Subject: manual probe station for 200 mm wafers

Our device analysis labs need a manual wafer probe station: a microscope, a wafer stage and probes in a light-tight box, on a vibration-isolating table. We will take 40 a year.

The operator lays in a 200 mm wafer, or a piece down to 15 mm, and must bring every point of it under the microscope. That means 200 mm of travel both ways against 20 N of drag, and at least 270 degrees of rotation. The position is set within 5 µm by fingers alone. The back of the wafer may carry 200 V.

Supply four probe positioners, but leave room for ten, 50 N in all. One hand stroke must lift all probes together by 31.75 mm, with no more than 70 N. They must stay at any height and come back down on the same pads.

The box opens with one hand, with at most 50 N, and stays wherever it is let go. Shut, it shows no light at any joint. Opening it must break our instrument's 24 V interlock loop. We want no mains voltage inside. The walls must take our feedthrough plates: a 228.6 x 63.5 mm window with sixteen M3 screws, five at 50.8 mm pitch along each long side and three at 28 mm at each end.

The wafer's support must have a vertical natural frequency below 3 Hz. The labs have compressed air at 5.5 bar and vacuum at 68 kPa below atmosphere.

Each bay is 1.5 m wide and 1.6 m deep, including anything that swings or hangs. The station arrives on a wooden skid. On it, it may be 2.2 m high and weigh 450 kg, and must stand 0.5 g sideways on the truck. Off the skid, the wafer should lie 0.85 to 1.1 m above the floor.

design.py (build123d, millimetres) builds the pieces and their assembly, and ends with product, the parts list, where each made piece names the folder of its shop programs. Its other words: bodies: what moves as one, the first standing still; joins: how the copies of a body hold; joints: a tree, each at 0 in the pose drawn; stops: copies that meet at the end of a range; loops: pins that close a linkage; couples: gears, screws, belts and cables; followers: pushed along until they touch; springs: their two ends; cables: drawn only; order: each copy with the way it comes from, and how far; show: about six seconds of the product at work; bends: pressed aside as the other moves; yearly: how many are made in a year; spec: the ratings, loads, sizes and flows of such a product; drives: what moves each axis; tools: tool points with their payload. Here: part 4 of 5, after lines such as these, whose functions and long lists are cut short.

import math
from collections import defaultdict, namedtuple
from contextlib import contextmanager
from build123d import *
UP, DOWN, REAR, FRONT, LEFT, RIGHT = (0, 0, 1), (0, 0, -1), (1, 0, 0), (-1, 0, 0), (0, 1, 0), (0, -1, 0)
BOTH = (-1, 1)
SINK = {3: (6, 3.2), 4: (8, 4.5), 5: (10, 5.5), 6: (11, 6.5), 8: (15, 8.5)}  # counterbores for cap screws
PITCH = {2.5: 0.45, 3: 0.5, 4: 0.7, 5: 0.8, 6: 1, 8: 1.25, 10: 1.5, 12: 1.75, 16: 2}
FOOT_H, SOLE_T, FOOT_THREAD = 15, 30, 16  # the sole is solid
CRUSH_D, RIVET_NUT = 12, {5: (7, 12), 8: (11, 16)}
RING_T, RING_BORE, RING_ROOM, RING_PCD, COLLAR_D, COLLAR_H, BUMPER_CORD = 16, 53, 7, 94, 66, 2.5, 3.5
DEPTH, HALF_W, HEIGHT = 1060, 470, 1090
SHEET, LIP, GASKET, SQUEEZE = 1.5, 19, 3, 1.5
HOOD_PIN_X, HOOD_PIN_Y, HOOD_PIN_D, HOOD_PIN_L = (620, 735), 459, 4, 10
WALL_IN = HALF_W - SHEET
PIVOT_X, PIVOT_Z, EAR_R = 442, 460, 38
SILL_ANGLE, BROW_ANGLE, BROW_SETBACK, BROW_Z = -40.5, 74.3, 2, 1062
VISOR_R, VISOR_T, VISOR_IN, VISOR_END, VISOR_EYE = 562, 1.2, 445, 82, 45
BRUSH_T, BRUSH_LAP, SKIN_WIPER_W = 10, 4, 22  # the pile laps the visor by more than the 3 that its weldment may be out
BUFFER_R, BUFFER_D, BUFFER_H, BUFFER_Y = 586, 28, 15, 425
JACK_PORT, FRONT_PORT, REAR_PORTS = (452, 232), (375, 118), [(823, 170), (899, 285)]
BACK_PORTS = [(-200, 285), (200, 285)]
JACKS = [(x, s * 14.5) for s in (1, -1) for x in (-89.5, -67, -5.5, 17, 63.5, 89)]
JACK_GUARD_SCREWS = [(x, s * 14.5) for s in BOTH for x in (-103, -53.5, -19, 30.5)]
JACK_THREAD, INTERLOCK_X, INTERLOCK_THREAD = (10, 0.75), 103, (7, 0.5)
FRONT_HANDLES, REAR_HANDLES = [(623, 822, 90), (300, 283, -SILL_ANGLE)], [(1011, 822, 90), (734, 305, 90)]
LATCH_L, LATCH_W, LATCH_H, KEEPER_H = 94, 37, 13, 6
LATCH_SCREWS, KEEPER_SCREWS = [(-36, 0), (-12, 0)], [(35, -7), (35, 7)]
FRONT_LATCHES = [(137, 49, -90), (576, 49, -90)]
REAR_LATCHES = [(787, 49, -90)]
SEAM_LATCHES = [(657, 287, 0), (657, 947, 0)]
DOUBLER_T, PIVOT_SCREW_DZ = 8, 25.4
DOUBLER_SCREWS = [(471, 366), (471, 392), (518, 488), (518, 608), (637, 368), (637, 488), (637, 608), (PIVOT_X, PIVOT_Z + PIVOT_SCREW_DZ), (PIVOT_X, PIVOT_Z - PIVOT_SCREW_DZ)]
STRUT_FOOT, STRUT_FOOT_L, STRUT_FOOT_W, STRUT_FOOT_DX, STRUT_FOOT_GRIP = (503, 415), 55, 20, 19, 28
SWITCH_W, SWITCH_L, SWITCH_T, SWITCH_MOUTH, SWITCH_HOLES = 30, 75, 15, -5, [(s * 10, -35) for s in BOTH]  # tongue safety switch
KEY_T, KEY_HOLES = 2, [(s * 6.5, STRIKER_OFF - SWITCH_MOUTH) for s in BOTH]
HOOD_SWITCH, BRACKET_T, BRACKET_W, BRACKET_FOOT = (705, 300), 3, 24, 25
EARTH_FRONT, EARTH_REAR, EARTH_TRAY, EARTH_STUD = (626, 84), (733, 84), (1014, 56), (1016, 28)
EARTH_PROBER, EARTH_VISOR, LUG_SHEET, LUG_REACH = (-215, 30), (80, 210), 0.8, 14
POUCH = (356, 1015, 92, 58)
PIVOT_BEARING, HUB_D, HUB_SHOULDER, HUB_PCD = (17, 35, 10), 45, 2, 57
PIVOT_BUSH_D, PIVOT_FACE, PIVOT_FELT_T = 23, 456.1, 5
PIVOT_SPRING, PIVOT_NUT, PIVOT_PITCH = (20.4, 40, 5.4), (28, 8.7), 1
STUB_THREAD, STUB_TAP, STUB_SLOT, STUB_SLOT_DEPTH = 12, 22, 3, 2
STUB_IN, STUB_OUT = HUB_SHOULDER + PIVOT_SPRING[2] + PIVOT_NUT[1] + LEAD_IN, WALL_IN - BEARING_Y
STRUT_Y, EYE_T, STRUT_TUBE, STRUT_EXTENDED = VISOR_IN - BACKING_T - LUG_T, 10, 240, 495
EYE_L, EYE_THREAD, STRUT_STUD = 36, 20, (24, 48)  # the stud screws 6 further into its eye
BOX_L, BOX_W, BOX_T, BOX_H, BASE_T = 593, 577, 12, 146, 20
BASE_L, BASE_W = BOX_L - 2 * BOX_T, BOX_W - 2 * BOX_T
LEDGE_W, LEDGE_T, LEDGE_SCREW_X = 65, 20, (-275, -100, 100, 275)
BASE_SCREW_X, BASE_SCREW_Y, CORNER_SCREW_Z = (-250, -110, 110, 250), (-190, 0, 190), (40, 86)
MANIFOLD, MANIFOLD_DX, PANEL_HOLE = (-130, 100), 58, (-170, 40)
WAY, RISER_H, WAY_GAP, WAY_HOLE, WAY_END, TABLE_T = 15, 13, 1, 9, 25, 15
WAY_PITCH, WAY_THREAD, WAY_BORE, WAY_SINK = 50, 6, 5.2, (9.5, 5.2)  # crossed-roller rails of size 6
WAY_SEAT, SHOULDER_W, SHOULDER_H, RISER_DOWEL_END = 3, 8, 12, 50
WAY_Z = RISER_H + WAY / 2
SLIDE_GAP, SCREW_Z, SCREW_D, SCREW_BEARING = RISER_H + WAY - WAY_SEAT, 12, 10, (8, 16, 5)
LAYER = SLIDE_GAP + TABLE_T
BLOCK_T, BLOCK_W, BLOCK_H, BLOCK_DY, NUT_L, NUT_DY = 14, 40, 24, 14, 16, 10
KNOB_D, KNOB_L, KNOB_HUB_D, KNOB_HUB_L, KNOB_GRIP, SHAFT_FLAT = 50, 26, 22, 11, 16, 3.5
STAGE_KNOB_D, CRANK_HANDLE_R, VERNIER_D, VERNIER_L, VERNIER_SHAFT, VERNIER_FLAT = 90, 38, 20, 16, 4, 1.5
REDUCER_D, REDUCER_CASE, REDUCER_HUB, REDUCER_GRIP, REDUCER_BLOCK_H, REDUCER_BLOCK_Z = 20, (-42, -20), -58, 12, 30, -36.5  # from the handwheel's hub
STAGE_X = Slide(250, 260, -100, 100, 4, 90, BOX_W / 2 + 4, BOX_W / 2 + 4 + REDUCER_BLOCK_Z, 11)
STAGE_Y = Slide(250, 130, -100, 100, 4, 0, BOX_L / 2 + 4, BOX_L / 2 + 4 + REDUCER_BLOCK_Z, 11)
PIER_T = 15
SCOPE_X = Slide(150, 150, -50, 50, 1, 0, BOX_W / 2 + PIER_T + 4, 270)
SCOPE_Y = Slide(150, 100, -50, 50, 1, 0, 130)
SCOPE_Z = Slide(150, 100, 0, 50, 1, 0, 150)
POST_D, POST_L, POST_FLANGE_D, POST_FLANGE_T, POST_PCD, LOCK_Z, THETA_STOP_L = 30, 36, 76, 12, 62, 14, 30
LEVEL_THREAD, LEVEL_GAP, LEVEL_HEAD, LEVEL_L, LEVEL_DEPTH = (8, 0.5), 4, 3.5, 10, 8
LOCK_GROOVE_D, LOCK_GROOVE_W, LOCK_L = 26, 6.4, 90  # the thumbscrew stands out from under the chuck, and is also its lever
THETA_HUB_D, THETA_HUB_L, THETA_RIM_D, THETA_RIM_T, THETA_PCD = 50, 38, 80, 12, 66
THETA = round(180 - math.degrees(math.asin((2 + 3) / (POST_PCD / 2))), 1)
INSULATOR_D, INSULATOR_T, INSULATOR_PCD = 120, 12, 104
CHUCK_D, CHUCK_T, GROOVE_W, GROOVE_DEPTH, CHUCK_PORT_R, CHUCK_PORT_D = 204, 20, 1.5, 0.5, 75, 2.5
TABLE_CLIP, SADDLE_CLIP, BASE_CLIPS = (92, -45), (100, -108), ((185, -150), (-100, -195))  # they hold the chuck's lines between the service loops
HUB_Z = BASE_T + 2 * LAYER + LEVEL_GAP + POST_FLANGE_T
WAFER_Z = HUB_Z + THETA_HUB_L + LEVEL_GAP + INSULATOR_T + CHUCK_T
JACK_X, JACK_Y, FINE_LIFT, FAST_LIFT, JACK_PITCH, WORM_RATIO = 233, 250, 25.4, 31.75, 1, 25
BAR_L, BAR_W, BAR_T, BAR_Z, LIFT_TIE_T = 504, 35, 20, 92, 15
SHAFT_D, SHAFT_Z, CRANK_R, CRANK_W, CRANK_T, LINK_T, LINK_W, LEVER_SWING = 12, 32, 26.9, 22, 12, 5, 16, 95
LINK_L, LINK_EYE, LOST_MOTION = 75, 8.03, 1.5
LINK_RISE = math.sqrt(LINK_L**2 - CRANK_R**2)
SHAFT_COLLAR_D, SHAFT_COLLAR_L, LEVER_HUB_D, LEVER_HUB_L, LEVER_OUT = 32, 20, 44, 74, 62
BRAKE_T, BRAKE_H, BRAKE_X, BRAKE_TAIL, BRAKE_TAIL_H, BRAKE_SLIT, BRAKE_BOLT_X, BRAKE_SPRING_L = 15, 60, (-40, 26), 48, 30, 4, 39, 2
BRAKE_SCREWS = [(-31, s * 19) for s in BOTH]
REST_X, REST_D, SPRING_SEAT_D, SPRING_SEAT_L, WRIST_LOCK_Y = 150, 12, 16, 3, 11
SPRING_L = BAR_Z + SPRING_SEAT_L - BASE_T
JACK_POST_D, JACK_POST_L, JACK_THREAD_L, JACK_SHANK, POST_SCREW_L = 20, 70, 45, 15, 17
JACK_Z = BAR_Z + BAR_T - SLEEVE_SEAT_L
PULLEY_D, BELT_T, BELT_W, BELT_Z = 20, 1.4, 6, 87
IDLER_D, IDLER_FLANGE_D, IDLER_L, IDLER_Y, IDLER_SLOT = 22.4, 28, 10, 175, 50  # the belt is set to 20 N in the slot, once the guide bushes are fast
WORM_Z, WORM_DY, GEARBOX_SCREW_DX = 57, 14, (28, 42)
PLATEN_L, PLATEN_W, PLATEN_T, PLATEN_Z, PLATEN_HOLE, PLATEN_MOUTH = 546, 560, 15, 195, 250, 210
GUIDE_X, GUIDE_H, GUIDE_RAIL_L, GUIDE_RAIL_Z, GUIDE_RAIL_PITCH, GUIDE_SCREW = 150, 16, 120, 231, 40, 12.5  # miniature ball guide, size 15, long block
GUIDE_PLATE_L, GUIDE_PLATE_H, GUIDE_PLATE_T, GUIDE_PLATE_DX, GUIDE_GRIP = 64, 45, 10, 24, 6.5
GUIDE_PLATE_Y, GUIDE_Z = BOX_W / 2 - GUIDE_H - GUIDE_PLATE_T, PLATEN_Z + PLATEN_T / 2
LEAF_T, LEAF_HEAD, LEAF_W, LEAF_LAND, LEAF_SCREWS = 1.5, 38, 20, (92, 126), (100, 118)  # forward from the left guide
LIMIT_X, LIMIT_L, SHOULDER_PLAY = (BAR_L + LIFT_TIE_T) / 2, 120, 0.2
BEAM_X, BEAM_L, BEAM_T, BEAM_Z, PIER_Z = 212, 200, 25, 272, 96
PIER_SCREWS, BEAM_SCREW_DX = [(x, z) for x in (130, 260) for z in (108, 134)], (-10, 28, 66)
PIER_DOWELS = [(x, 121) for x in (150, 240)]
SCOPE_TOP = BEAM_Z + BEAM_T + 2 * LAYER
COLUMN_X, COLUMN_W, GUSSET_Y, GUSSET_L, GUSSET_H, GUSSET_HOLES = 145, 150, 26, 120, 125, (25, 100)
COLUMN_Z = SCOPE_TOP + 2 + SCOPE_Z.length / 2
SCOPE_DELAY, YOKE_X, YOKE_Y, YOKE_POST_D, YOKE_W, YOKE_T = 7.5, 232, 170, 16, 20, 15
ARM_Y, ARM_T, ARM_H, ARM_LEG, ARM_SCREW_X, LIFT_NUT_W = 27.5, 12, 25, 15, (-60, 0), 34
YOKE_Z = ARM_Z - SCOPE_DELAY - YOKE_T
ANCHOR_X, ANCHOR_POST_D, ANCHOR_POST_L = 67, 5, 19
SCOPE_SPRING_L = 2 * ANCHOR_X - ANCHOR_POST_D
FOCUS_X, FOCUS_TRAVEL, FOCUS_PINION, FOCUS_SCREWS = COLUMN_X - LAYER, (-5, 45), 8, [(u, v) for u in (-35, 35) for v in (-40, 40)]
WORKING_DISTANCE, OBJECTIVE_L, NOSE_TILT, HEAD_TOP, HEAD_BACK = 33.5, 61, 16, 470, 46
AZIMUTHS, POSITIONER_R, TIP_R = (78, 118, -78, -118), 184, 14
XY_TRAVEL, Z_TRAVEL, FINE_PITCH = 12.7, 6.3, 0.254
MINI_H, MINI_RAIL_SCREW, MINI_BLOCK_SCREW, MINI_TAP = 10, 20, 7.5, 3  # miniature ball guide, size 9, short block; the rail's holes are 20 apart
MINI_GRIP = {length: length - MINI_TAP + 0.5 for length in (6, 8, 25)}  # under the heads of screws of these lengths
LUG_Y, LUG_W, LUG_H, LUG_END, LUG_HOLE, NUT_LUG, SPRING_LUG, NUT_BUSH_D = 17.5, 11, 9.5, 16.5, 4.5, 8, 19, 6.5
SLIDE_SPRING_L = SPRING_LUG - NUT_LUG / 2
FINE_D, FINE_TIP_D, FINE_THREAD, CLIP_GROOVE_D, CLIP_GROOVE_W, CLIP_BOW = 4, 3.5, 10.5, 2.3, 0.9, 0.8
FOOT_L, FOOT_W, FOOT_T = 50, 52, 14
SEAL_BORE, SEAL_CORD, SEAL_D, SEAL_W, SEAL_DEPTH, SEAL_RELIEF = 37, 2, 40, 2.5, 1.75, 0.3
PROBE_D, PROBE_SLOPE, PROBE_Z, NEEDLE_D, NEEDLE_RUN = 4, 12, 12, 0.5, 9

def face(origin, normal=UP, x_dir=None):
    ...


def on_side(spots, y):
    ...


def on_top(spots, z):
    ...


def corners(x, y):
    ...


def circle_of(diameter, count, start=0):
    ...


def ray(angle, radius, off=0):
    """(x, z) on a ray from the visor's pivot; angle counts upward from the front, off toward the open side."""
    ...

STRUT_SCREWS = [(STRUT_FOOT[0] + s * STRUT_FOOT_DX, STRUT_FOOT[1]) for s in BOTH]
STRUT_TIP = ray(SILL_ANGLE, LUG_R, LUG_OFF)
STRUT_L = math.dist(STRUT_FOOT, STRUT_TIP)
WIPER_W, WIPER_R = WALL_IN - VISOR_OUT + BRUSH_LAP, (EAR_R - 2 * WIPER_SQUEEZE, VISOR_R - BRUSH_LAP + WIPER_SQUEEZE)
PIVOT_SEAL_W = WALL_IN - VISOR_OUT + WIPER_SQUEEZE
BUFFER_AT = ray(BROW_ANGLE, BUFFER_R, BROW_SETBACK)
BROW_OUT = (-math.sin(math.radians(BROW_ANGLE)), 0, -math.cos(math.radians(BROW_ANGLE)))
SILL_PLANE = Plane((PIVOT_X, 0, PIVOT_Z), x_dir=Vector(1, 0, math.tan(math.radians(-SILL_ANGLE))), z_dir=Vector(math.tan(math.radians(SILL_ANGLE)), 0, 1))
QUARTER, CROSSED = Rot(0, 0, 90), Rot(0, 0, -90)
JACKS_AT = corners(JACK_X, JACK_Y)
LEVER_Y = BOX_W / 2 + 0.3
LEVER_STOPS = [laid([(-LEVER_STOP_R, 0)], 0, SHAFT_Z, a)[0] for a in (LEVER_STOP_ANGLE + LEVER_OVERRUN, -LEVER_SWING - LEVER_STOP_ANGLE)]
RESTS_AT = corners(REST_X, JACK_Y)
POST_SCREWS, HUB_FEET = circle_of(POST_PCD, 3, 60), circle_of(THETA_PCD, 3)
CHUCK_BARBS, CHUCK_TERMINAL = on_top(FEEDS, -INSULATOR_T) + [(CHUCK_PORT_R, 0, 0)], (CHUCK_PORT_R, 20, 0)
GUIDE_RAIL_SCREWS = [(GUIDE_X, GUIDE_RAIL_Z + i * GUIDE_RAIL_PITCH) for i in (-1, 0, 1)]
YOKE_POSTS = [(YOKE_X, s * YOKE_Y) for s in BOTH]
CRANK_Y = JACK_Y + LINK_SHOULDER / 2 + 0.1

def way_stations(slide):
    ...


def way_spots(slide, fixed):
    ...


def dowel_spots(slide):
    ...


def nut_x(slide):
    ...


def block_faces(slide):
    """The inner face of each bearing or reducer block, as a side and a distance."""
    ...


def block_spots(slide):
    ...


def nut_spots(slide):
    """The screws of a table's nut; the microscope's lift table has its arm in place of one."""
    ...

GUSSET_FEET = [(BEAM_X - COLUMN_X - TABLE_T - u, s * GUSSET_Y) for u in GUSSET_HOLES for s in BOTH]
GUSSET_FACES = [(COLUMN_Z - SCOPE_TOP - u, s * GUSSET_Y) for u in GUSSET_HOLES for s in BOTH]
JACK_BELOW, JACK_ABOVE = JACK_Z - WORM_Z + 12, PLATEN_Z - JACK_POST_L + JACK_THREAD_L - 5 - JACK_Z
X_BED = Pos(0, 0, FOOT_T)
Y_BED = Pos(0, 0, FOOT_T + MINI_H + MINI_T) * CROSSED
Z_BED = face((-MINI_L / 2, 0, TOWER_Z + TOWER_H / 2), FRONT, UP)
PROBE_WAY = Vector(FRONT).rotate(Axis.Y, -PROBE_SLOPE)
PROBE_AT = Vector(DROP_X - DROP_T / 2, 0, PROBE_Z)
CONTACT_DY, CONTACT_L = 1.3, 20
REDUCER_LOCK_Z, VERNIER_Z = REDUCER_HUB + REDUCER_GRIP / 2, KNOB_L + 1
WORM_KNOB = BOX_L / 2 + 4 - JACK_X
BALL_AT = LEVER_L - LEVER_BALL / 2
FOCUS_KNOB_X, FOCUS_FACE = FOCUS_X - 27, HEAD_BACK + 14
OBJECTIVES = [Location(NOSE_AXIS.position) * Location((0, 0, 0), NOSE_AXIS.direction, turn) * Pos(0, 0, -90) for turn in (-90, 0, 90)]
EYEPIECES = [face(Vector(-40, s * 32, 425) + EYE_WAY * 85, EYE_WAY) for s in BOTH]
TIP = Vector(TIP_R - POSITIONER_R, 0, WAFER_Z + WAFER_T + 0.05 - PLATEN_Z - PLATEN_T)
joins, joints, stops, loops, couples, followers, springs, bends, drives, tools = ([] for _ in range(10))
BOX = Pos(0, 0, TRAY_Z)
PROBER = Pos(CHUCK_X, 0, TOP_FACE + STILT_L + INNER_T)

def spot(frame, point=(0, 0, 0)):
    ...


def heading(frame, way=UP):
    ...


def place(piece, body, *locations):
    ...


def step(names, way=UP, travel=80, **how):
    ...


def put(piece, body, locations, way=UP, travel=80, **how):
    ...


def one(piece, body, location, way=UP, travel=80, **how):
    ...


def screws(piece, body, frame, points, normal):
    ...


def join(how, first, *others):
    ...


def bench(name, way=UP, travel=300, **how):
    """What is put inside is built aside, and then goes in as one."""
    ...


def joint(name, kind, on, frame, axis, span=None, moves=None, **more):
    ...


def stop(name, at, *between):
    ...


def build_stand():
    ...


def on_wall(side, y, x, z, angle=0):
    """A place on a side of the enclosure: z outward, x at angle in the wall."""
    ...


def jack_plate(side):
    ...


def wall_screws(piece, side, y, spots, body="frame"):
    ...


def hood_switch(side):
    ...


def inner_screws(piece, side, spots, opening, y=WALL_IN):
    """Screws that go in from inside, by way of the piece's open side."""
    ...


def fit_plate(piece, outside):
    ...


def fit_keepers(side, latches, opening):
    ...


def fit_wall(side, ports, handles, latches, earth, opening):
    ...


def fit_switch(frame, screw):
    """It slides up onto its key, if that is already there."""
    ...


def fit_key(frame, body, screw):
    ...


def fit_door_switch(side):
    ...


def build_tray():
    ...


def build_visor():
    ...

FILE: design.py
def fit_gas_spring(side, name):
    """It goes on, and comes off, without load: near dead centre the pins are up to 492 apart, and with its stud screwed home it is 489 long.
    The tube is then turned 6 out of the eye, and locked by the nut."""
    inward, slope = (0, -side, 0), math.degrees(math.atan2(STRUT_TIP[1] - STRUT_FOOT[1], STRUT_TIP[0] - STRUT_FOOT[0]))
    strut = on_wall(side, STRUT_Y - EYE_T / 2 - 0.1, *STRUT_FOOT, slope)
    tube, plunger = f"{name} gas spring", f"{name} gas spring rod"
    with bench(tube, inward, 30):
        step(place("Gas spring tube", tube, strut) + place("Gas spring rod", plunger, strut))
        one("Nut M6", tube, strut * face((EYE_L, 0, 0), REAR, LEFT), heading(strut, FRONT), 30)
        one("Gas spring eye", tube, strut, heading(strut, FRONT), 30)
    for body, at in (("frame", STRUT_FOOT), ("visor", STRUT_TIP)):
        one("Strut pin", body, on_wall(side, STRUT_Y, *at) * Rot(180, 0, 0), inward, 40)
    joint(tube, "hinge", "frame", Pos(strut.position), LEFT)
    joint(plunger, "slide", tube, strut, REAR, (0, round(STRUT_EXTENDED - STRUT_L, 1)))
    loops.append({"between": [plunger, "visor"], "at": spot(strut, (STRUT_L, 0, 0)), "axis": list(LEFT)})


def build_hoods():
    with bench("front hood", UP, 750):
        right = one("Front right wall", "frame", BOX)
        roof, sill = one("Front roof", "frame", BOX, LEFT, 30), one("Sill", "frame", BOX, LEFT, 30)
        left = one("Front left wall", "frame", BOX, LEFT, 40)
        for wall in (right, left):
            join("weld", wall, roof, sill)
        for side, wall in zip(BOTH, (right, left)):
            seat = on_wall(side, WALL_IN, HOOD_SWITCH[0], HOOD_SWITCH[1] + SWITCH_HOLES[0][1])
            join("weld", wall, one("Hood switch bracket", "frame", seat, (0, -side, 0), 40))
        for side in BOTH:
            inward = (0, -side, 0)
            fit_wall(side, [FRONT_PORT], FRONT_HANDLES, FRONT_LATCHES + SEAM_LATCHES, EARTH_FRONT, REAR)
            _, plate = fit_plate("Jack plate", jack_plate(side) * Pos(0, 0, SHEET))
            empty = JACKS[8:10] if side < 0 else []
            put("Triaxial jack", "frame", [plate * Pos(*at) for at in JACKS if at not in empty], (0, side, 0), 30)
            if empty:
                put("Blanking plug", "frame", [plate * Pos(*at) for at in empty], (0, side, 0), 20)
            socket = plate * Pos(INTERLOCK_X, 0)
            contacts = place("Interlock contact", "frame", *[socket * Pos(0, s * CONTACT_DY) for s in BOTH])
            step(place("Interlock socket", "frame", socket) + place("Interlock insert", "frame", socket) + contacts, (0, side, 0), 30)
            screws("Bright button screw M2.5x4", "frame", plate, on_top(JACK_GUARD_SCREWS, 0), UP)
            doubler = one("Doubler", "frame", BOX * Pos(0, side * (WALL_IN - DOUBLER_T / 2) - DOUBLER_T / 2, 0), inward, 30)
            join("press", doubler, one("Pivot bush", "frame", on_wall(side, PIVOT_FACE, PIVOT_X, PIVOT_Z), inward, 30))
            wall_screws("Button screw M8x10", side, HALF_W, DOUBLER_SCREWS)
            join("glue", doubler, one("Pivot felt", "frame", on_wall(side, WALL_IN - DOUBLER_T, PIVOT_X, PIVOT_Z), inward, 30))
            one("Strut foot", "frame", on_wall(side, WALL_IN - DOUBLER_T, *STRUT_FOOT), inward, 30)
            inner_screws("Cap screw M6x35", side, STRUT_SCREWS, REAR, WALL_IN - DOUBLER_T - STRUT_FOOT_GRIP)
            fit_switch(hood_switch(side), "Cap screw M4x16")
        join("glue", right, one("Label pouch", "frame", on_wall(-1, HALF_W, *POUCH[:2]), RIGHT, 20))
        put("Buffer", "frame", [BOX * face((BUFFER_AT[0], s * BUFFER_Y, BUFFER_AT[1]), BROW_OUT) for s in BOTH], BROW_OUT, 20)
        behind = -Vector(BROW_OUT)
        screws("Button screw M6x10", "frame", BOX * Pos(behind * SHEET), [(BUFFER_AT[0], s * BUFFER_Y, BUFFER_AT[1]) for s in BOTH], behind)
        join("glue", one("Lip seal", "frame", BOX * SILL_PLANE.location, heading(SILL_PLANE.location), 20), sill, right, left)
        join("glue", one("Seam seal", "frame", BOX, REAR, 20), roof, right, left)
        build_visor()
        for side, wall, name in zip(BOTH, (right, left), ("right", "left")):
            seat = BOX * SILL_PLANE.location * Pos(0, side * (WALL_IN - PIVOT_SEAL_W / 2), 0)
            join("glue", wall, one("Pivot seal", "frame", seat, heading(seat, DOWN), 15))
            fit_door_switch(side)
            fit_gas_spring(side, name)

        def on_brow(radius, y):
            x, z = ray(BROW_ANGLE, radius, BROW_SETBACK + SHEET)
            return BOX * face((x, y, z), behind, (behind.Z, 0, -behind.X))

        for side, wall in zip(BOTH, (right, left)):
            wiper = one("Cheek wiper", "frame", on_brow(sum(WIPER_R) / 2, side * (WALL_IN - WIPER_W / 2)), list(behind), 6)
            join("glue", wall, wiper)
        seat = on_brow(VISOR_R - BRUSH_LAP + SKIN_WIPER_W / 2, 0)
        join("glue", roof, one("Skin wiper", "frame", seat, path=[heading(seat, (-25, 0, 0.5)), [400, 0, 30]]))
    with bench("rear hood", UP, 1100):
        right, roof, left = one("Rear right wall", "frame", BOX), one("Rear roof", "frame", BOX, LEFT, 30), one("Rear left wall", "frame", BOX, LEFT, 40)
        join("weld", roof, right, left)
        for side, wall in zip(BOTH, (right, left)):
            seat = on_wall(side, WALL_IN, HOOD_SWITCH[0], HOOD_SWITCH[1] + KEY_HOLES[0][1], -90)
            join("weld", wall, one("Hood key bracket", "frame", seat, (0, -side, 0), 40))
        for side in BOTH:
            fit_key(hood_switch(side), "frame", "Button screw M4x6")
            fit_wall(side, REAR_PORTS, REAR_HANDLES, REAR_LATCHES, EARTH_REAR, FRONT)
            fit_keepers(side, SEAM_LATCHES, FRONT)
        for y, z in BACK_PORTS:
            fit_plate("Port plate", BOX * face((DEPTH, y, z), REAR, LEFT))


def fit_knob(body, frame, piece="Knob"):
    """frame: z along the shaft at the knob's hub, x toward the shaft's flat."""
    one(piece, body, frame, heading(frame), 50)
    screws("Set screw M4x6", body, frame, [(SHAFT_FLAT + 6, 0, KNOB_HUB_L / 2)], REAR)


def fit_reducer(name, on, hub, seat):
    """The handwheel turns the carrier, and so the screw; the fine knob's shaft runs through it."""
    knob, fine = f"{name} knob", f"{name} fine knob"
    shaft, carrier, _ = step(place("Reducer shaft", fine, hub) + place("Reducer carrier", knob, hub) + place("Reducer case", on, hub), heading(hub), 30)
    screws("Set screw M4x4", knob, hub, [(SHAFT_FLAT + 4, 0, REDUCER_LOCK_Z)], REAR)
    one("Reducer block", on, seat, heading(hub), 100)
    screws("Set screw M4x8", on, seat, [(0, REDUCER_BLOCK_H - SCREW_Z, -BLOCK_T / 2)], LEFT)
    return [shaft, carrier]


def screw_axis(slide, frame):
    return frame * face((0, -slide.offset, SCREW_Z), FRONT, UP)


def fit_ways(name, slide, size, frame, on, bed):
    """Lead screw, bearing blocks and ways of one slide. The microscope's lift only rests on its nut, which is a body of its own."""
    axis, knob, driven = screw_axis(slide, frame), f"{name} knob", f"{name} nut" if slide is SCOPE_Z else name
    with bench(f"{name} screw", heading(frame), 60):
        pair = step(place(f"{name.capitalize()} screw", knob, axis) + place(f"{name.capitalize()} nut", driven, frame * Pos(nut_x(slide), -slide.offset, 0)))
        blocks = []
        for s, half in block_faces(slide):
            seat = frame * face((s * half, -slide.offset, SCREW_Z), (-s, 0, 0), (0, -s, 0))
            way, run, outer = heading(seat, DOWN), slide.knob + 30 - half, half == slide.steady
            if outer and slide.reduction:
                reducer = fit_reducer(name, on, axis * Pos(0, 0, slide.knob), seat)
                continue
            rings = step(place("Screw bearing outer", on, seat * Pos(0, 0, -5)) + place("Screw bearing inner", knob, seat * Pos(0, 0, -5)), way, run)
            blocks.append(one("Bearing block", on, seat, way, run))
            join("press", blocks[-1], rings[0])
            join("glue" if outer else "press", pair[0], rings[1])  # a seat is ground to k5, and drawn at its nominal size
    screws("Cap screw M4x30", on, frame, on_top(block_spots(slide), BLOCK_H - SINK[4][1]), UP)
    join("press", bed, *put("Riser dowel", on, [frame * Pos(x, y, -10) for x, y in dowel_spots(slide)], heading(frame), 30))
    sides = [frame * Rot(0, 0, turn) * Pos(0, slide.width / 2, 0) for turn in (0, 180)]
    put(f"{size} riser", on, [at * Pos(0, WAY_GAP, 0) for at in sides], heading(frame), 40)
    for at in sides:
        step(place(f"{size} fixed way", on, at * Pos(0, WAY_GAP, RISER_H)) + place(f"{size} moving way", name, at * Pos(0, 0, RISER_H) * Rot(0, 0, 180)), heading(frame), 40)
    screws("Rail screw M5x35", on, frame, on_top(way_spots(slide, True), RISER_H + WAY - WAY_SINK[1]), UP)
    screws("Set screw M4x8", on, sides[1], [(x, WAY_GAP + WAY + SHOULDER_W, WAY_Z) for x in way_stations(slide)], LEFT)
    turns = [round(360 * end / slide.pitch, 1) for end in (slide.low, slide.high)]
    joint(knob, "hinge", on, axis, DOWN, turns, **({"holds_by": pair[::-1]} if slide is SCOPE_Z else {}))
    for body in dict.fromkeys((driven, name)):
        joint(body, "slide", on, frame * Pos(0, 0, WAY_Z), FRONT, (slide.low, slide.high))
    couples.append({"follows": driven, "drive": knob, "ratio": slide.pitch / 360, "between": pair[::-1], "unit": True})
    if slide.reduction:
        joint(f"{name} fine knob", "hinge", on, axis * Pos(0, 0, slide.knob), DOWN)
        couples.append({"follows": f"{name} fine knob", "drive": knob, "ratio": slide.reduction, "between": reducer, "unit": True})
    stop(driven, slide.high, pair[1], blocks[0])
    stop(driven, slide.low, pair[1], blocks[1])


def bolt_ways(name, slide, frame):
    screws("Cap screw M6x16", name, frame, on_top(way_spots(slide, False), LAYER - SINK[WAY_THREAD][1]), UP)


def fit_table(name, slide, frame):
    bolt_ways(name, slide, frame)
    screws("Cap screw M4x20", name, frame, on_top(nut_spots(slide), LAYER - SINK[4][1]), UP)


def fit_slide_knob(name, slide, frame):
    fit_knob(f"{name} knob", screw_axis(slide, frame) * Pos(0, 0, slide.knob))


def fit_handwheel(name, slide, frame):
    hub, knob, fine = screw_axis(slide, frame) * Pos(0, 0, slide.knob), f"{name} knob", f"{name} fine knob"
    fit_knob(knob, hub, "Stage knob")
    one("Crank handle", knob, hub * Pos(0, CRANK_HANDLE_R, KNOB_L), heading(hub), 30)
    one("Fine knob", fine, hub * Pos(0, 0, VERNIER_Z), heading(hub), 30)
    screws("Set screw M3x6", fine, hub, [(VERNIER_FLAT + 6, 0, VERNIER_Z + KNOB_HUB_L / 2)], REAR)


STAGE = PROBER * Pos(0, 0, BASE_T) * QUARTER
STAGE_UPPER = STAGE * Pos(0, 0, LAYER) * CROSSED
PROBER_EARTH = PROBER * face((BOX_L / 2, *EARTH_PROBER), REAR, RIGHT)
PLATEN = PROBER * Pos(0, 0, PLATEN_Z + PLATEN_T)
POSITIONERS = [PLATEN * Rot(0, 0, azimuth) * Pos(POSITIONER_R, 0, 0) for azimuth in AZIMUTHS]


def panel_seat(end):
    return PROBER * face((end * BOX_L / 2, *PANEL_HOLE), (end, 0, 0), (0, end, 0))

def build_lever_shaft():
    axis = PROBER * Pos(0, 0, SHAFT_Z)
    slope = math.degrees(math.atan2(LINK_RISE, CRANK_R))
    with bench("lever shaft", path=[[0, 60, 0], [0, 60, 200]]):
        shaft = one("Lever shaft", "lever", axis * face((0, 0, 0), LEFT, UP))
        for side, name in ((-1, "right link"), (1, "left link")):
            y = side * (CRANK_Y + CRANK_T / 2)
            crank = one("Crank", "lever", axis * face((0, y, 0), RIGHT, REAR), (0, side, 0))
            join("press", one("Crank pin", "lever", axis * Pos(0, y, -10), UP, 30), crank, shaft)
            pin = axis * Pos(-CRANK_R, side * JACK_Y, 0)
            one("Lift link", name, pin * face((0, 0, 0), RIGHT, REAR) * Rot(0, 0, slope), (0, -side, 0), 20)
            one("Link pin", "lever", axis * face((-CRANK_R, side * CRANK_Y, 0), (0, -side, 0)), (0, -side, 0), 30)
            joint(name, "hinge", "lever", pin, LEFT)
            loops.append({"between": [name, "lift"], "at": spot(axis, (0, side * JACK_Y, LINK_RISE)), "axis": list(LEFT)})
    return shaft


def fit_side_wall(side):
    out = (0, side, 0)
    with bench(f"prober wall {side + 2}", out, 60):
        wall = one("Side wall", "top", PROBER * face((0, side * (BOX_W - BOX_T) / 2 + BOX_T / 2, 0), RIGHT, REAR))
        join("press", wall, one("Shaft bush", "top", PROBER * face((0, side * BASE_W / 2, SHAFT_Z), out), out, 30))
        join("press", wall, *put("Pier dowel", "top", [PROBER * face(p, out) for p in on_side(PIER_DOWELS, side * (BOX_W / 2 - 10))], out, 30))
        if side > 0:
            join("press", wall, *put("Lever stop", "top", [PROBER * face(p, out) for p in on_side(LEVER_STOPS, BASE_W / 2)], out, 40))
        seat = PROBER * face((MANIFOLD[0], side * BOX_W / 2, MANIFOLD[1]), out, (-side, 0, 0))
        one("Valve manifold", "top", seat, out, 30)
        screws("Cap screw M4x25", "top", seat, [(s * MANIFOLD_DX, 0, 16) for s in BOTH], UP)
    screws("Button screw M5x25", "top", PROBER, [(x, side * BOX_W / 2, BASE_T / 2) for x in BASE_SCREW_X], out)


def fit_lever_brake():
    seat = PROBER * face((0, BOX_W / 2 + BRAKE_T, SHAFT_Z), RIGHT, REAR)
    bolt = seat * face((BRAKE_BOLT_X, BRAKE_TAIL_H / 2, BRAKE_T / 2), LEFT)
    with bench("lever brake", LEFT, LEVER_HUB_L + 10):
        brake = one("Lever brake", "top", seat)
        one("Brake spring", "top", bolt, UP, 20)
        screws("Cap screw M5x40", "top", bolt, [(0, 0, BRAKE_SPRING_L)], UP)
        one("Brake nut", "top", bolt * face((0, 0, -BRAKE_TAIL_H), DOWN), DOWN, 20)
    screws("Button screw M5x25", "top", seat, on_top(BRAKE_SCREWS, 0), DOWN)
    return brake


def build_platen():
    """The right ball guide locates the platen. The left one only keeps it from turning, through a leaf that takes up the width; the sleeves and posts only push it."""
    with bench("platen", UP, 80):
        platen = one("Platen", "platen", PROBER * Pos(0, 0, PLATEN_Z))
        put("Yoke post", "platen", [PLATEN * Pos(x, y, 0) for x, y in YOKE_POSTS])
        screws("Cap screw M6x25", "platen", PROBER, on_top(YOKE_POSTS, PLATEN_Z), DOWN)
        for side, piece, grip, small, large, spots in ((-1, "Guide plate", GUIDE_GRIP, "Cap screw M3x10", "Cap screw M5x20", (-GUIDE_PLATE_DX, GUIDE_PLATE_DX)),
                                                       (1, "Guide leaf", LEAF_T, "Cap screw M3x5", "Button screw M5x10", LEAF_SCREWS)):
            seat = PROBER * face((GUIDE_X, side * BOX_W / 2, GUIDE_Z), (0, -side, 0), UP)
            with bench(f"platen guide {side + 2}", (0, side, 0), 40):
                step(place("Guide rail", "top", seat * Pos(GUIDE_RAIL_Z - GUIDE_Z, 0, 0)) + place("Guide carriage", "platen", seat))
                one(piece, "platen", seat * Pos(0, 0, GUIDE_H), heading(seat), 20)
                screws(small, "platen", seat, on_top(corners(GUIDE_SCREW, GUIDE_SCREW), GUIDE_H + grip), UP)
            screws(large, "platen", seat, [(0, y, GUIDE_H) for y in spots], DOWN)
    return platen


def build_chuck():
    foot = PROBER * Pos(0, 0, HUB_Z - POST_FLANGE_T)
    with bench("chuck post", UP, 40):
        post = one("Chuck post", "stage Y", foot)
        put("Levelling screw", "stage Y", [foot * Pos(x, y, -LEVEL_GAP) for x, y in POST_SCREWS], DOWN, 20)
        pin = one("Theta stop", "stage Y", foot * Pos(POST_PCD / 2, 0, 0), UP, 40)
        join("press", post, pin)
    screws("Cap screw M4x25", "stage Y", foot, on_top(POST_SCREWS, POST_FLANGE_T), UP)
    hub, under = PROBER * Pos(0, 0, HUB_Z), PROBER * Pos(0, 0, WAFER_Z - CHUCK_T)
    with bench("chuck", UP, 80):
        one("Chuck", "theta", under)
        one("Chuck insulator", "theta", under * Pos(0, 0, -INSULATOR_T), DOWN)
        screws("Cap screw M4x20", "theta", under, on_top(circle_of(INSULATOR_PCD, 3, 60), -INSULATOR_T), DOWN)
        with bench("theta hub", DOWN, 40):
            one("Theta hub", "theta", hub)
            put("Levelling screw", "theta", [hub * face(p, DOWN) for p in on_top(HUB_FEET, THETA_HUB_L + LEVEL_GAP)], UP, 20)
        screws("Cap screw M4x25", "theta", hub, on_top(HUB_FEET, THETA_HUB_L - THETA_RIM_T), DOWN)
        put("Chuck barb", "theta", [under * face(p, DOWN) for p in CHUCK_BARBS], DOWN, 20)
        screws("Cap screw M4x8", "theta", under, [CHUCK_TERMINAL], DOWN)
    lock = one("Thumbscrew", "theta", hub * face((-LOCK_GROOVE_D / 2 - LOCK_L, 0, LOCK_Z), FRONT), FRONT, 30)
    joint("theta", "hinge", "stage Y", hub * Pos(0, 0, POST_L / 2), UP, (-THETA, THETA), holds_by=[lock, post])
    for end in (-THETA, THETA):
        stop("theta", end, lock, pin)


def fit_clip(body, bed, at, layers, turn=0):
    join("glue", bed, one("Hose clip", body, PROBER * Pos(*at, BASE_T + layers * LAYER) * Rot(0, 0, turn), UP, 20))


def build_lift():
    """The frame goes on with the lever up, where it has only 13 of the springs' length to take up, and its own weight does that. The wrist pins then slide in."""
    jacks = [PROBER * Pos(x, y, JACK_Z) for x, y in JACKS_AT]
    gearbox = PROBER * Pos(-JACK_X, -JACK_Y, WORM_Z)
    worm = gearbox * face((0, WORM_DY, 0), FRONT, UP)
    with bench("lift frame", UP, 200):
        tie = one("Lift tie", "lift", PROBER * face((BAR_L / 2, 0, BAR_Z + BAR_T / 2), REAR, LEFT))
        bars = put("Lift bar", "lift", [PROBER * Pos(0, s * JACK_Y, BAR_Z) for s in BOTH], FRONT)
        screws("Cap screw M4x25", "lift", PROBER, [(BAR_L / 2 + LIFT_TIE_T, j * JACK_Y + s * 11.5, BAR_Z + 5) for j in BOTH for s in BOTH], REAR)
        spindles, pulleys = [], []
        for k, at in enumerate(jacks):
            body, bar = f"jack {k + 1}", bars[k % 2]
            rings = step(place("Screw bearing outer", "lift", at * Pos(0, 0, -5)) + place("Screw bearing inner", body, at * Pos(0, 0, -5)), UP, 30)
            spindles.append(one("Jack screw", body, at))
            join("glue", spindles[-1], rings[1])
            join("glue", bar, rings[0])
            join("press", bar, one("Lift sleeve", "lift", at))
            wheel = at * Pos(0, 0, BELT_Z - JACK_Z)
            pulleys.append(one("Pulley", body, wheel, DOWN, 60))
            screws("Set screw M4x5", body, wheel, [(SHAFT_FLAT + 5, 0, -9)], REAR)
            joint(body, "hinge", "lift", at, DOWN)
        seat = PROBER * Pos(LIMIT_X, IDLER_Y, BELT_Z)
        idler, _ = step(place("Idler wheel", "idler", seat) + place("Idler sleeve", "lift", seat), DOWN, 30)
        screws("Cap screw M6x35", "lift", seat, [(0, 0, BAR_Z + BAR_T - BELT_Z)], UP)
        one("Nut M6", "lift", seat * face((0, 0, -IDLER_L / 2), DOWN), DOWN, 20)
        joint("idler", "hinge", "lift", seat, DOWN)
        belt = one("Belt", "lift", PROBER * Pos(0, 0, BELT_Z), in_place="wound")  # an endless belt, laid on from below with the idler slack
        gears = step(place("Gearbox wheel", "jack 1", gearbox) + place("Gearbox worm", "fine lift knob", worm) + place("Gearbox case", "lift", gearbox), DOWN, 50)
        screws("Cap screw M4x25", "lift", gearbox, [(x, 0, BAR_Z + BAR_T - SINK[4][1] - WORM_Z) for x in GEARBOX_SCREW_DX], UP)
        posts = put("Platen post", "platen", [PROBER * Pos(x, y, PLATEN_Z - JACK_POST_L) for x, y in JACKS_AT])
    for side in BOTH:
        one("Wrist pin", "lift", PROBER * face((0, side * (JACK_Y - 16), SHAFT_Z + LINK_RISE), (0, side, 0)), (0, -side, 0), 40)
        screws("Set screw M4x6", "lift", PROBER, [(0, side * JACK_Y + WRIST_LOCK_Y, SHAFT_Z + LINK_RISE + 10)], UP)
    joint("lift", "slide", "top", jacks[0] * Pos(0, 0, BOX_H - JACK_Z + LEDGE_T / 2), UP, (0, CRANK_R + LINK_L - LINK_RISE))
    joint("fine lift knob", "hinge", "lift", worm, DOWN, (0, round(360 * WORM_RATIO * FINE_LIFT / JACK_PITCH)))
    joint("platen", "slide", "lift", jacks[0] * Pos(0, 0, 60), UP, (0, FINE_LIFT))
    couples.append({"follows": "jack 1", "drive": "fine lift knob", "ratio": 1 / WORM_RATIO, "between": gears[:2], "unit": True})
    couples.extend({"follows": f"jack {k + 1}", "drive": "jack 1", "between": [pulleys[k], pulleys[0]], "belt": belt} for k in (1, 2, 3))
    couples.append({"follows": "idler", "drive": "jack 1", "between": [idler, pulleys[0]], "belt": belt})
    couples.extend({"follows": "platen", "drive": f"jack {k + 1}", "ratio": JACK_PITCH / 360, "between": [posts[k], spindles[k]]} for k in range(len(jacks)))
    return worm


def build_microscope():
    for side in BOTH:
        one("Bridge pier", "top", PROBER * face((0, side * (BOX_W + PIER_T) / 2 + PIER_T / 2, 0), RIGHT, REAR), (0, side, 0), 30)
        screws("Cap screw M6x25", "top", PROBER, on_side(PIER_SCREWS, side * (BOX_W / 2 + PIER_T)), (0, side, 0))
        screws("Cap screw M4x20", "top", PROBER, on_side(GUIDE_RAIL_SCREWS, side * (BOX_W / 2 + PIER_T)), (0, side, 0))
    beam = PROBER * Pos(BEAM_X, 0, BEAM_Z)
    bed = one("Bridge beam", "top", beam, UP, YOKE_Z - BEAM_Z + 10)
    screws("Cap screw M6x30", "top", beam, [(x, s * (BOX_W + PIER_T) / 2, BEAM_T - SINK[6][1]) for x in BEAM_SCREW_DX for s in BOTH], UP)
    lower = beam * Pos(0, 0, BEAM_T) * QUARTER
    upper = lower * Pos(0, 0, LAYER) * QUARTER
    column = PROBER * face((COLUMN_X, 0, COLUMN_Z), FRONT, DOWN)
    fit_ways("scope X", SCOPE_X, "Scope", lower, "top", bed)
    fit_slide_knob("scope X", SCOPE_X, lower)
    bed = one("Scope saddle", "scope X", lower * Pos(0, 0, SLIDE_GAP))
    fit_table("scope X", SCOPE_X, lower)
    fit_ways("scope Y", SCOPE_Y, "Scope", upper, "scope X", bed)
    fit_slide_knob("scope Y", SCOPE_Y, upper)
    with bench("scope table", UP, 60):
        table = upper * Pos(0, 0, SLIDE_GAP)
        one("Scope table", "scope Y", table)
        put("Gusset", "scope Y", [PROBER * face((COLUMN_X + TABLE_T, s * GUSSET_Y, SCOPE_TOP), RIGHT, REAR) for s in BOTH])
        screws("Cap screw M5x20", "scope Y", table, on_top(GUSSET_FEET, SINK[5][1]), DOWN)
    fit_table("scope Y", SCOPE_Y, upper)
    bed = one("Column", "scope Y", column * Pos(0, 0, -TABLE_T), FRONT, 30)
    screws("Cap screw M5x20", "scope Y", column, on_top(GUSSET_FACES, -SINK[5][1]), UP)
    fit_ways("scope lift", SCOPE_Z, "Scope", column, "scope Y", bed)
    fit_slide_knob("scope lift", SCOPE_Z, column)
    yoke = one("Yoke bar", "platen", PROBER * Pos(YOKE_X, 0, YOKE_Z))
    screws("Cap screw M6x25", "platen", PROBER, on_top(YOKE_POSTS, YOKE_Z + YOKE_T), UP)
    one("Spring anchor", "scope Y", column * Pos(-ANCHOR_X, ARM_Y, 0), FRONT, 30)
    hook = column * face((-SCOPE_SPRING_L / 2, ARM_Y, SLIDE_GAP / 2), REAR)
    springs.append({"copy": one("Scope spring", "scope Y", hook, DOWN, 10), "from": ["scope Y", spot(hook)], "to": ["scope lift", spot(hook, (0, 0, SCOPE_SPRING_L))]})
    with bench("lift table", FRONT, 200):
        one("Lift table", "scope lift", column * Pos(0, 0, SLIDE_GAP))
        one("Spring anchor", "scope lift", column * face((ANCHOR_X, ARM_Y, SLIDE_GAP), DOWN), REAR, 30)
        arm = one("Scope arm", "scope lift", PROBER * face((0, ARM_Y, 0), RIGHT, REAR), REAR, 30)
        screws("Cap screw M4x20", "scope lift", column, on_top(nut_spots(SCOPE_Z), LAYER - SINK[4][1]), UP)
    bolt_ways("scope lift", SCOPE_Z, column)
    followers.append({"joint": "scope lift", "between": [arm, "Scope lift nut-1", yoke], "toward": -1})
    pinion = PROBER * face((FOCUS_KNOB_X, 0, COLUMN_Z), LEFT)
    mount, slide, knob = step(place("Focus block", "scope lift", PROBER) + place("Focus slide", "focus", PROBER) + place("Focus knob", "focus knob", pinion), FRONT, 30)
    screws("Cap screw M5x16", "scope lift", column, on_top(FOCUS_SCREWS, LAYER + 8), UP)
    optics = place("Objective", "focus", *[PROBER * at for at in OBJECTIVES]) + place("Eyepiece", "focus", *[PROBER * at for at in EYEPIECES])
    step(place("Microscope", "focus", PROBER) + optics, FRONT, 60)
    screws("Cap screw M4x20", "focus", PROBER, [(HEAD_BACK + 7, s * 17, HEAD_TOP + 10) for s in BOTH], UP)
    feed = math.radians(FOCUS_PINION)
    joint("focus knob", "hinge", "scope lift", pinion, UP, [round(end / feed, 2) for end in FOCUS_TRAVEL], holds_by=[knob, mount])
    joint("focus", "slide", "scope lift", PROBER * Pos(FOCUS_FACE, 0, COLUMN_Z), UP, FOCUS_TRAVEL)
    couples.append({"follows": "focus", "drive": "focus knob", "ratio": feed, "between": [slide, knob], "unit": True})


def build_prober():
    base = one("Prober base", "top", PROBER)
    join("rests", base, "Inner table-1")
    rests = put("Rest pin", "top", [PROBER * Pos(x, y, 0) for x, y in RESTS_AT], UP, 30)
    join("press", base, *rests)
    for x, y in RESTS_AT:
        seat = PROBER * Pos(x, y, BASE_T)
        springs.append({"copy": one("Lift spring", "top", seat, UP, SPRING_L + 10), "from": ["top", spot(seat)], "to": ["lift", spot(seat, (0, 0, SPRING_L))]})
    for at, turn in zip(BASE_CLIPS, (90, 0)):
        fit_clip("top", base, at, 0, turn)
    fit_ways("stage X", STAGE_X, "Stage", STAGE, "top", base)
    fit_side_wall(-1)
    shaft = build_lever_shaft()
    fit_side_wall(1)
    fit_handwheel("stage X", STAGE_X, STAGE)
    for side, piece, pin, length in ((-1, "Shaft collar", "Hub pin", 30), (1, "Lever hub", "Lever pin", 40)):
        seat = PROBER * face((0, side * LEVER_Y, SHAFT_Z), (0, side, 0), REAR)
        hub = one(piece, "lever", seat, (0, side, 0), 40)
        join("press", one(pin, "lever", PROBER * Pos(0, side * (LEVER_Y + SHAFT_COLLAR_L / 2), SHAFT_Z - length / 2), UP, 45), hub, shaft)
    brake = fit_lever_brake()
    arm = seat * face((-LEVER_HUB_D / 2, 0, LEVER_OUT), FRONT)
    lever, _ = step(place("Lever", "lever", arm) + place("Lever ball", "lever", arm * Pos(0, 0, BALL_AT)), FRONT, 30)
    joint("lever", "hinge", "top", PROBER * Pos(0, 0, SHAFT_Z), LEFT, (0, LEVER_SWING), holds_by=[brake, hub])  # at the top the cranks are also 5 degrees past centre
    stop("lever", 0, "Lift bar-1", rests[0])
    stop("lever", LEVER_SWING, lever, "Lever stop-2")

    saddle = one("Stage saddle", "stage X", STAGE * Pos(0, 0, SLIDE_GAP))
    fit_table("stage X", STAGE_X, STAGE)
    fit_ways("stage Y", STAGE_Y, "Stage", STAGE_UPPER, "stage X", saddle)
    table = one("Stage table", "stage Y", STAGE_UPPER * Pos(0, 0, SLIDE_GAP))
    fit_table("stage Y", STAGE_Y, STAGE_UPPER)
    fit_clip("stage X", saddle, SADDLE_CLIP, 1)
    fit_clip("stage Y", table, TABLE_CLIP, 2, 90)
    build_chuck()
    worm = build_lift()
    for end, fitting in ((-1, "Chuck valve"), (1, "Chuck jack")):
        out = (end, 0, 0)
        one("End wall", "top", PROBER * face((end * (BOX_L - BOX_T) / 2 - BOX_T / 2, 0, 0), REAR, LEFT), out, 70)
        screws("Button screw M5x25", "top", PROBER, [(end * BOX_L / 2, y, BASE_T / 2) for y in BASE_SCREW_Y], out)
        one(fitting, "top", panel_seat(end), out, 40)
    one("Earth lug 4", "top", PROBER_EARTH, REAR, 20)
    screws("Button screw M4x10", "top", PROBER_EARTH, [(0, 0, LUG_SHEET)], UP)
    fit_handwheel("stage Y", STAGE_Y, STAGE_UPPER)
    fit_knob("fine lift knob", worm * Pos(0, 0, WORM_KNOB))
    for side in BOTH:
        screws("Button screw M5x25", "top", PROBER, [(s * (BOX_L - BOX_T) / 2, side * BOX_W / 2, z) for s in BOTH for z in CORNER_SCREW_Z], (0, side, 0))
        seat = PROBER * Pos(0, side * JACK_Y, BOX_H) * Rot(0, 0, 90 - 90 * side)
        ledge = one("Ledge", "top", seat)
        screws("Cap screw M5x25", "top", seat, [(x, (BOX_W - BOX_T) / 2 - JACK_Y, LEDGE_T - SINK[5][1]) for x in LEDGE_SCREW_X], UP)
        join("glue", ledge, *put("Guide bush", "top", [seat * Pos(s * JACK_X, 0, 0) for s in BOTH], UP, 60))
    platen = build_platen()
    wafer = one("Wafer", "theta", PROBER * Pos(0, 0, WAFER_Z), UP, 40)
    join("rests", wafer, "Chuck-1")  # in use, vacuum holds it down
    tools.append({"on": "Chuck-1", "at": spot(PROBER, (0, 0, WAFER_Z)), "payload_kg": 0.5})
    screws("Cap screw M6x20", "platen", PLATEN, on_top(JACKS_AT, -SINK[6][1]), UP)
    limit = one("Limit screw", "lift", PROBER * Pos(LIMIT_X, 0, BAR_Z + BAR_T), UP, LIMIT_L + 20)
    stop("platen", 0, platen, "Lift sleeve-1")
    stop("platen", FINE_LIFT, platen, limit)
    build_microscope()


def build_positioner(number, frame):
    on = "platen"
    with bench(f"positioner {number}", path=[[0, 0, 5], [*heading(frame, (120, 0, 0))[:2], 30]]):
        carrier = base = one("Positioner base", on, frame)
        join("press", base, one("Vacuum seal", on, frame * Pos(0, 0, SEAL_DEPTH - SEAL_CORD / 2), DOWN, 10))  # stretched onto its land
        one("Positioner barb", on, frame * face((FOOT_L / 2, -12, FOOT_T / 2), REAR), heading(frame, REAR), 20)
        for axis, bed, travel, piece, length in (("X", X_BED, XY_TRAVEL, "Positioner slide", 6), ("Y", Y_BED, XY_TRAVEL, "Positioner body", 25), ("Z", Z_BED, Z_TRAVEL, "Probe mount", 8)):
            name, at = f"probe {number} {axis}", frame * bed
            knob, spindle = f"{name} knob", at * face((0, LUG_Y, MINI_H / 2), REAR, RIGHT)
            step(place("Mini rail", on, at) + place("Mini carriage", name, at), heading(at), 20)
            screws("Cap screw M3x8", on, at, [(s * MINI_RAIL_SCREW, 0, 3) for s in BOTH], UP)
            with bench(f"{name} slide", heading(at), 30):
                moving, nut = one(piece, name, frame), one("Nut bush", name, spindle * Pos(0, 0, -NUT_LUG / 2), heading(spindle), 20)
                join("glue", moving, nut)
            screws(f"Cap screw M3x{length}", name, at, [(0, s * MINI_BLOCK_SCREW, MINI_H + MINI_GRIP[length]) for s in BOTH], UP)
            coil = spindle * Pos(0, 0, NUT_LUG / 2)
            springs.append({"copy": one("Slide spring", on, coil, heading(at, LEFT), 15), "from": [on, spot(coil, (0, 0, SLIDE_SPRING_L))], "to": [name, spot(coil)]})
            fine = one("Fine screw", knob, spindle, heading(spindle), 45)
            join("snap", fine, one("E-clip", knob, spindle * Pos(0, 0, -LUG_END - CLIP_BOW), heading(spindle, FRONT), 10))
            turns = round(180 * travel / FINE_PITCH, 1)
            joint(knob, "hinge", on, spindle, DOWN, (-turns, turns), **({"after": {"lever": LEVER_SWING}} if axis == "Z" else {}))
            joint(name, "slide", on, at * Pos(0, 0, MINI_H / 2), REAR, (-travel / 2, travel / 2))
            couples.append({"follows": name, "drive": knob, "ratio": FINE_PITCH / 360, "between": [nut, fine]})
            for end in BOTH:
                stop(name, end * travel / 2, moving, carrier)
            on, carrier = name, moving
        needle, _ = step(place("Needle", on, frame) + place("Probe holder", on, frame), heading(frame, PROBE_WAY), 30)
        screws("Set screw M3x6", on, frame, [PROBE_AT + Vector(0, -PROBE_D / 2 - 6, 0)], RIGHT)
    join("rests", base, "Platen-1")  # in use, 85 N of vacuum hold it down
    tools.append({"on": needle, "at": spot(frame, TIP), "payload_kg": 0.01})


build_stand()
build_tray()
build_prober()
for k, positioner in enumerate(POSITIONERS):
    build_positioner(k + 1, positioner)
build_hoods()


# ---- Bill of materials

WHITE, BLACK, ANODISED = "#d2d1cb paint", "#141416 paint", "#202124 aluminium"
STEEL, SHEET_STEEL, ALUMINIUM, STAINLESS = "mild steel S235", "steel DC01", "aluminium 6061-T6", "stainless steel 303"
MADE = [
    (STEEL, BLACK, ["Front right leg", "Leg", "Sole plate", "Head plate", "Brace", "Tie", "Tie plate", "Floor bracket", "Side rail", "End rail",
                    "Front bearer", "Rear bearer", "Top lower plate", "Top upper plate"]),
    (SHEET_STEEL, WHITE, ["Tray", "Tray front", "Tray back", "Front right wall", "Front left wall", "Rear right wall", "Rear left wall", "Front roof", "Rear roof", "Sill", "Visor cheek", "Visor skin", "Visor lip",
                          "Cheek stiffener", "Skin rib", "Hood switch bracket", "Hood key bracket"]),
    (SHEET_STEEL, "zinc steel", ["Handle backing"]),
    (ALUMINIUM, ANODISED, ["Air cylinder", "Clamp ring", "Port plate", "Jack plate", "Sleeve plate", "Doubler", "Pivot hub", "Strut foot", "Strut lug", "Cheek pad", "Prober base",
                           "Side wall", "End wall", "Ledge", "Bridge pier", "Bridge beam", "Stage riser", "Scope riser", "Bearing block", "Stage saddle", "Stage table", "Scope saddle",
                           "Scope table", "Gusset", "Column", "Lift table", "Knob", "Lift bar", "Lift tie", "Shaft collar", "Lever hub", "Positioner base", "Positioner slide",
                           "Positioner body", "Probe mount", "Guide plate", "Scope arm", "Yoke post", "Yoke bar", "Switch bracket", "Reducer block", "Stage knob", "Fine knob"]),
    (ALUMINIUM, "aluminium", ["Baffle", "Piston", "Stilt", "Inner table", "Platen", "Crank", "Switch striker"]),
    (ALUMINIUM, "nickel", ["Chuck"]),
    (STAINLESS, "stainless steel", ["Pivot bush", "Pivot stub", "Pivot spacer", "Chuck post", "Lift sleeve", "Jack screw", "Lever shaft", "Fine screw"]),
    ("stainless steel 304", "stainless steel", ["Top skin", "Handle", "Pull", "Guide leaf", "Lift spring", "Scope spring", "Slide spring"]),
    ("brass C360", "brass", ["Theta hub", "Platen post", "Lift link"]),
    ("acetal (POM)", "white plastic", ["Chuck insulator"]),
    ("MDF", BLACK, ["Top core"]),
    ("rubber EPDM", "black rubber", ["Cable grommet"]),
    ("felt", "black felt", ["Pivot felt"]),
    ("foam", "black foam", ["Pivot seal"]),
    ("phenolic laminate", "#5a3a22 plastic", ["Lever brake"]),
]


def male(d, z0, z1, pitch=None):
    return [{"male": True, "d": d, "pitch": pitch or PITCH[d], "from": [0, 0, z0], "to": [0, 0, z1]}]


def female(d, points, way, depth, pitch=None):
    return [{"male": False, "d": d, "pitch": pitch or PITCH[d], "from": list(p), "to": list(Vector(p) + Vector(way) * depth)} for p in points]


def bought(name, material, finish, grams, **more):
    return {"bought": name, "material": material, "finish": finish, "grams": grams, **more}


def standard(piece):
    """Screws and nuts are known by their names."""
    kind, _, size = piece.lower().rpartition(" m")
    family = next(iso for word, iso in (("cap", "ISO4762"), ("button", "ISO7380"), ("set", "ISO4026"), ("hex", "ISO4017"), ("nut", "ISO4032"), ("washer", "ISO7089")) if word in kind)
    dark = kind.startswith(("button", "black", "set")) or family == "ISO7089" and size == "10"
    return {"bought": f"{family} M{size}", "finish": "blackened steel" if dark else "stainless steel"}


GAS_SPRING, GEARBOX = "gas spring 8/18, 450 N extended and 585 N pushed in, stroke 180, with an eye and an M6 stud", "worm gearbox 25:1, self-locking, hollow shaft 8 on a slip clutch of 0.5 N m"
SWITCH, IDLER = "tongue safety switch 30 x 75 x 15, positive-break contact (IEC 60947-5-1), 24 V 2 A", "toothed idler GT2, 36 teeth, on ball bearings, bore 6"
FOCUS, MICROSCOPE = "focus mount 50 mm with rack and pinion and friction brake", "trinocular probing microscope with 2x, 10x and 20x objectives"
VALVE, REGULATOR, GAUGE = "lever levelling valve for air springs", "filter regulator 1/4 NPT, 550 kPa, with gauge and bracket", "pressure gauge 40 mm on a brass tee M5"
MINI, PROBE, LEVER = "miniature linear ball guide 9 x 50, short block", "triaxial probe holder with tungsten needle", "gear lever handle 14 x 200, M12, with ball knob 35"
GUIDE = "miniature linear ball guide 15 x 120, long block, preloaded, rail tapped from below"
REDUCER, BRUSH = "coaxial coarse and fine drive with planetary ball reducer 11:1, case 20, bore 8", "self-adhesive light-seal brush strip {} x 10, dense black nylon pile"
LATCH, SOCKET = "concealed draw latch 94 x 37 with keeper", "two-pole push-pull socket, size 00"
JACK, TAPE_NAME = "triaxial bulkhead jack, three-lug bayonet", "self-adhesive EPDM foam tape 18 x 4.5"
pieces = {name: {"folder": name.lower().replace(" ", "_"), "material": material, "finish": finish} for material, finish, names in MADE for name in names}
pieces["Jack screw"]["threads"] = male(SCREW_D, JACK_SHANK, JACK_ABOVE, JACK_PITCH)
pieces["Fine screw"]["threads"] = male(FINE_D, -FINE_THREAD, FINE_THREAD, FINE_PITCH)
pieces["Pivot stub"]["threads"] = male(PIVOT_BEARING[0], -STUB_IN, STUB_THREAD - STUB_IN, PIVOT_PITCH)
pieces["Platen post"]["threads"] = female(SCREW_D, [(0, 0, 0)], UP, JACK_THREAD_L, JACK_PITCH)
pieces |= {
    "Skid": bought("wooden shipping skid 1100 x 1320", "pine", "#8a5a32 pine", 33000),
    "Coach screw": bought("coach screw DIN 571 10 x 45", "steel", "zinc steel", 30, threads=male(10, -10, -45, -4.5)),
    "Coach washer": bought("washer DIN 440 11 x 34", "steel", "zinc steel", 19),
    "Levelling foot": bought("levelling foot 70, M16", "steel", BLACK, 260, threads=male(FOOT_THREAD, FOOT_H, 45)),
    "Crush sleeve": bought("spacer sleeve 8.4 x 12 x 23", "steel", "zinc steel", 10),
    "Rivet nut": bought("flush rivet nut M5", "steel", "zinc steel", 2, threads=female(5, [(0, 0, 0)], UP, RIVET_NUT[5][1])),
    "Large rivet nut": bought("flush rivet nut M8", "steel", "zinc steel", 6, threads=female(8, [(0, 0, 0)], UP, RIVET_NUT[8][1])),
    "Tube plug": bought("ribbed tube plug 70 x 20", "LDPE", "black plastic", 8),
    "Diaphragm": bought("fabric-reinforced rolling diaphragm, bore 64", "rubber NBR", "black rubber", 9),
    "Landing bumper": {"bought": f"ORING {COLLAR_D - 1}x{BUMPER_CORD}"},
    "Air fitting": bought("push-in fitting M5 for 3.2 tube", "brass", "brass", 10, threads=male(5, 0, -6)),
    "Air tee": bought("push-in run tee M5 for 3.2 tube", "brass", "brass", 13, threads=male(5, 0, -6)),
    "Gauge tee": bought(GAUGE, "brass", "brass", 70, threads=male(5, 0, -6)),
    "Leg gauge": bought(GAUGE, "steel", BLACK, 50),
    "Leg gauge dial": bought(GAUGE, "aluminium", "white paint", 3),
    "Regulator": bought(REGULATOR, "aluminium", BLACK, 260),
    "Regulator gauge": bought(REGULATOR, "steel", BLACK, 50),
    "Regulator dial": bought(REGULATOR, "aluminium", "#c4d0dc paint", 3),
    "Levelling valve": bought(VALVE, "aluminium", "#3c3e40 aluminium", 130),
    "Valve lever": bought(VALVE, "spring steel", "stainless steel", 3, flexible=True),
    "Tube clip": bought("self-adhesive tube clip", "PA6", "#a8aaa8 plastic", 1),
    "Light boot": bought("thin-walled rubber bellows 39 / 60, two folds", "rubber CR", "black rubber", 16),
    "Rim seal": bought(TAPE_NAME, "foam", "black foam", 35),
    "Seam seal": bought("self-adhesive EPDM foam tape 12 x 4.5", "foam", "black foam", 18),
    "Cheek wiper": bought(BRUSH.format(26), "felt", "black felt", 34),
    "Skin wiper": bought(BRUSH.format(SKIN_WIPER_W), "felt", "black felt", 52),

    "Hood pin": {"bought": f"STUD M{HOOD_PIN_D}x{HOOD_PIN_L}"},
    "Pivot spring": bought("four disc springs DIN 2093 40 x 20.4 x 1 in series, 9.2 long free, 1010 N at 5.4", "spring steel", "blackened steel", 29),
    "Pivot nut": bought("self-locking shaft nut GUK M17 x 1", "steel", "zinc steel", 22, threads=female(PIVOT_BEARING[0], [(0, 0, 0)], UP, PIVOT_NUT[1], PIVOT_PITCH)),
    "Lip seal": bought("self-adhesive open-cell PU foam tape 6 x 4.2, 3 kPa at 25%", "foam", "black foam", 3),
    "Latch": bought(LATCH, "zinc", BLACK, 110, threads=female(4, on_top(LATCH_SCREWS, 0), UP, 7)),
    "Keeper": bought(LATCH, "steel", BLACK, 12, threads=female(4, on_top(KEEPER_SCREWS, 0), UP, KEEPER_H)),
    "Triaxial jack": bought(JACK, "brass", "nickel", 16, threads=male(JACK_THREAD[0], 0, -8, JACK_THREAD[1])),
    "Chuck jack": bought("BNC bulkhead jack", "brass", "nickel", 18, threads=male(JACK_THREAD[0], 0, -14, JACK_THREAD[1])),
    "Blanking plug": bought("blanking plug M10 x 0.75", "PA6", "black plastic", 1, threads=male(JACK_THREAD[0], 0, -6, JACK_THREAD[1])),
    "Interlock socket": bought(SOCKET, "brass", "nickel", 3, threads=male(INTERLOCK_THREAD[0], 0, -8, INTERLOCK_THREAD[1])),
    "Interlock insert": {"bought": SOCKET, "material": "PA6", "finish": "black plastic"},
    "Interlock contact": {"bought": SOCKET, "material": "brass", "finish": "gold"},
    "Cable sleeve": bought("light-tight fabric cable sleeve with drawstring", "fabric", "black fabric", 90),
    "Earth lug 4": bought("earth ring lug M4 with toothed lock washer", "copper", "tin", 1),
    "Earth lug 6": bought("earth ring lug M6 with toothed lock washer", "copper", "tin", 1.5),
    "Label pouch": bought("self-adhesive label pouch 92 x 58", "PET", "#e4e8e8 plastic", 3),
    "Buffer": bought("rubber buffer 28 x 15 with M6 insert", "rubber NR", "#9a9a94 rubber", 14, threads=female(6, [(0, 0, 0)], UP, 9)),
    "Door switch": bought(SWITCH, "PA6-GF30", "black plastic", 40),
    "Switch key": bought("coded key for a tongue safety switch, for a radius of 100 and more", "stainless steel 304", "stainless steel", 8),
    "Gas spring eye": bought("eye end M6 for a gas spring, hole 8.1", "steel", "zinc steel", 26, threads=female(6, [(EYE_L, 0, 0)], FRONT, EYE_THREAD)),
    "Gas spring tube": bought(GAS_SPRING, "steel", BLACK, 165, threads=[{**male(6, 0, 0)[0], "from": [STRUT_STUD[1], 0, 0], "to": [STRUT_STUD[0], 0, 0]}]),
    "Gas spring rod": bought(GAS_SPRING, "steel", "chrome", 105),
    "Strut pin": bought("shoulder screw ISO 7379 8 x 10", "steel", "blackened steel", 11, threads=male(6, 0, -11)),
    "Link pin": bought("shoulder screw ISO 7379 8 x 6", "steel", "blackened steel", 10, threads=male(6, 0, -11)),
    "Limit screw": bought("shoulder screw ISO 7379 8 x 120", "steel", "blackened steel", 55, threads=male(6, 0, -11)),
    "Pivot bearing outer": {"bought": "BEARING 6003"},
    "Pivot bearing inner": {"bought": "BEARING 6003"},
    "Screw bearing outer": {"bought": "BEARING 688"},
    "Screw bearing inner": {"bought": "BEARING 688"},
    "Shaft bush": bought("sintered bronze bush 12 x 16 x 12", "sintered bronze", "bronze", 7),
    "Guide bush": bought("bronze bush ISO 4379 30 x 36 x 20", "phosphor bronze", "bronze", 54),
    "Guide rail": bought(GUIDE, "stainless steel 420", "stainless steel", 127, threads=female(4, [(i * GUIDE_RAIL_PITCH, 0, 0) for i in (-1, 0, 1)], UP, 7)),
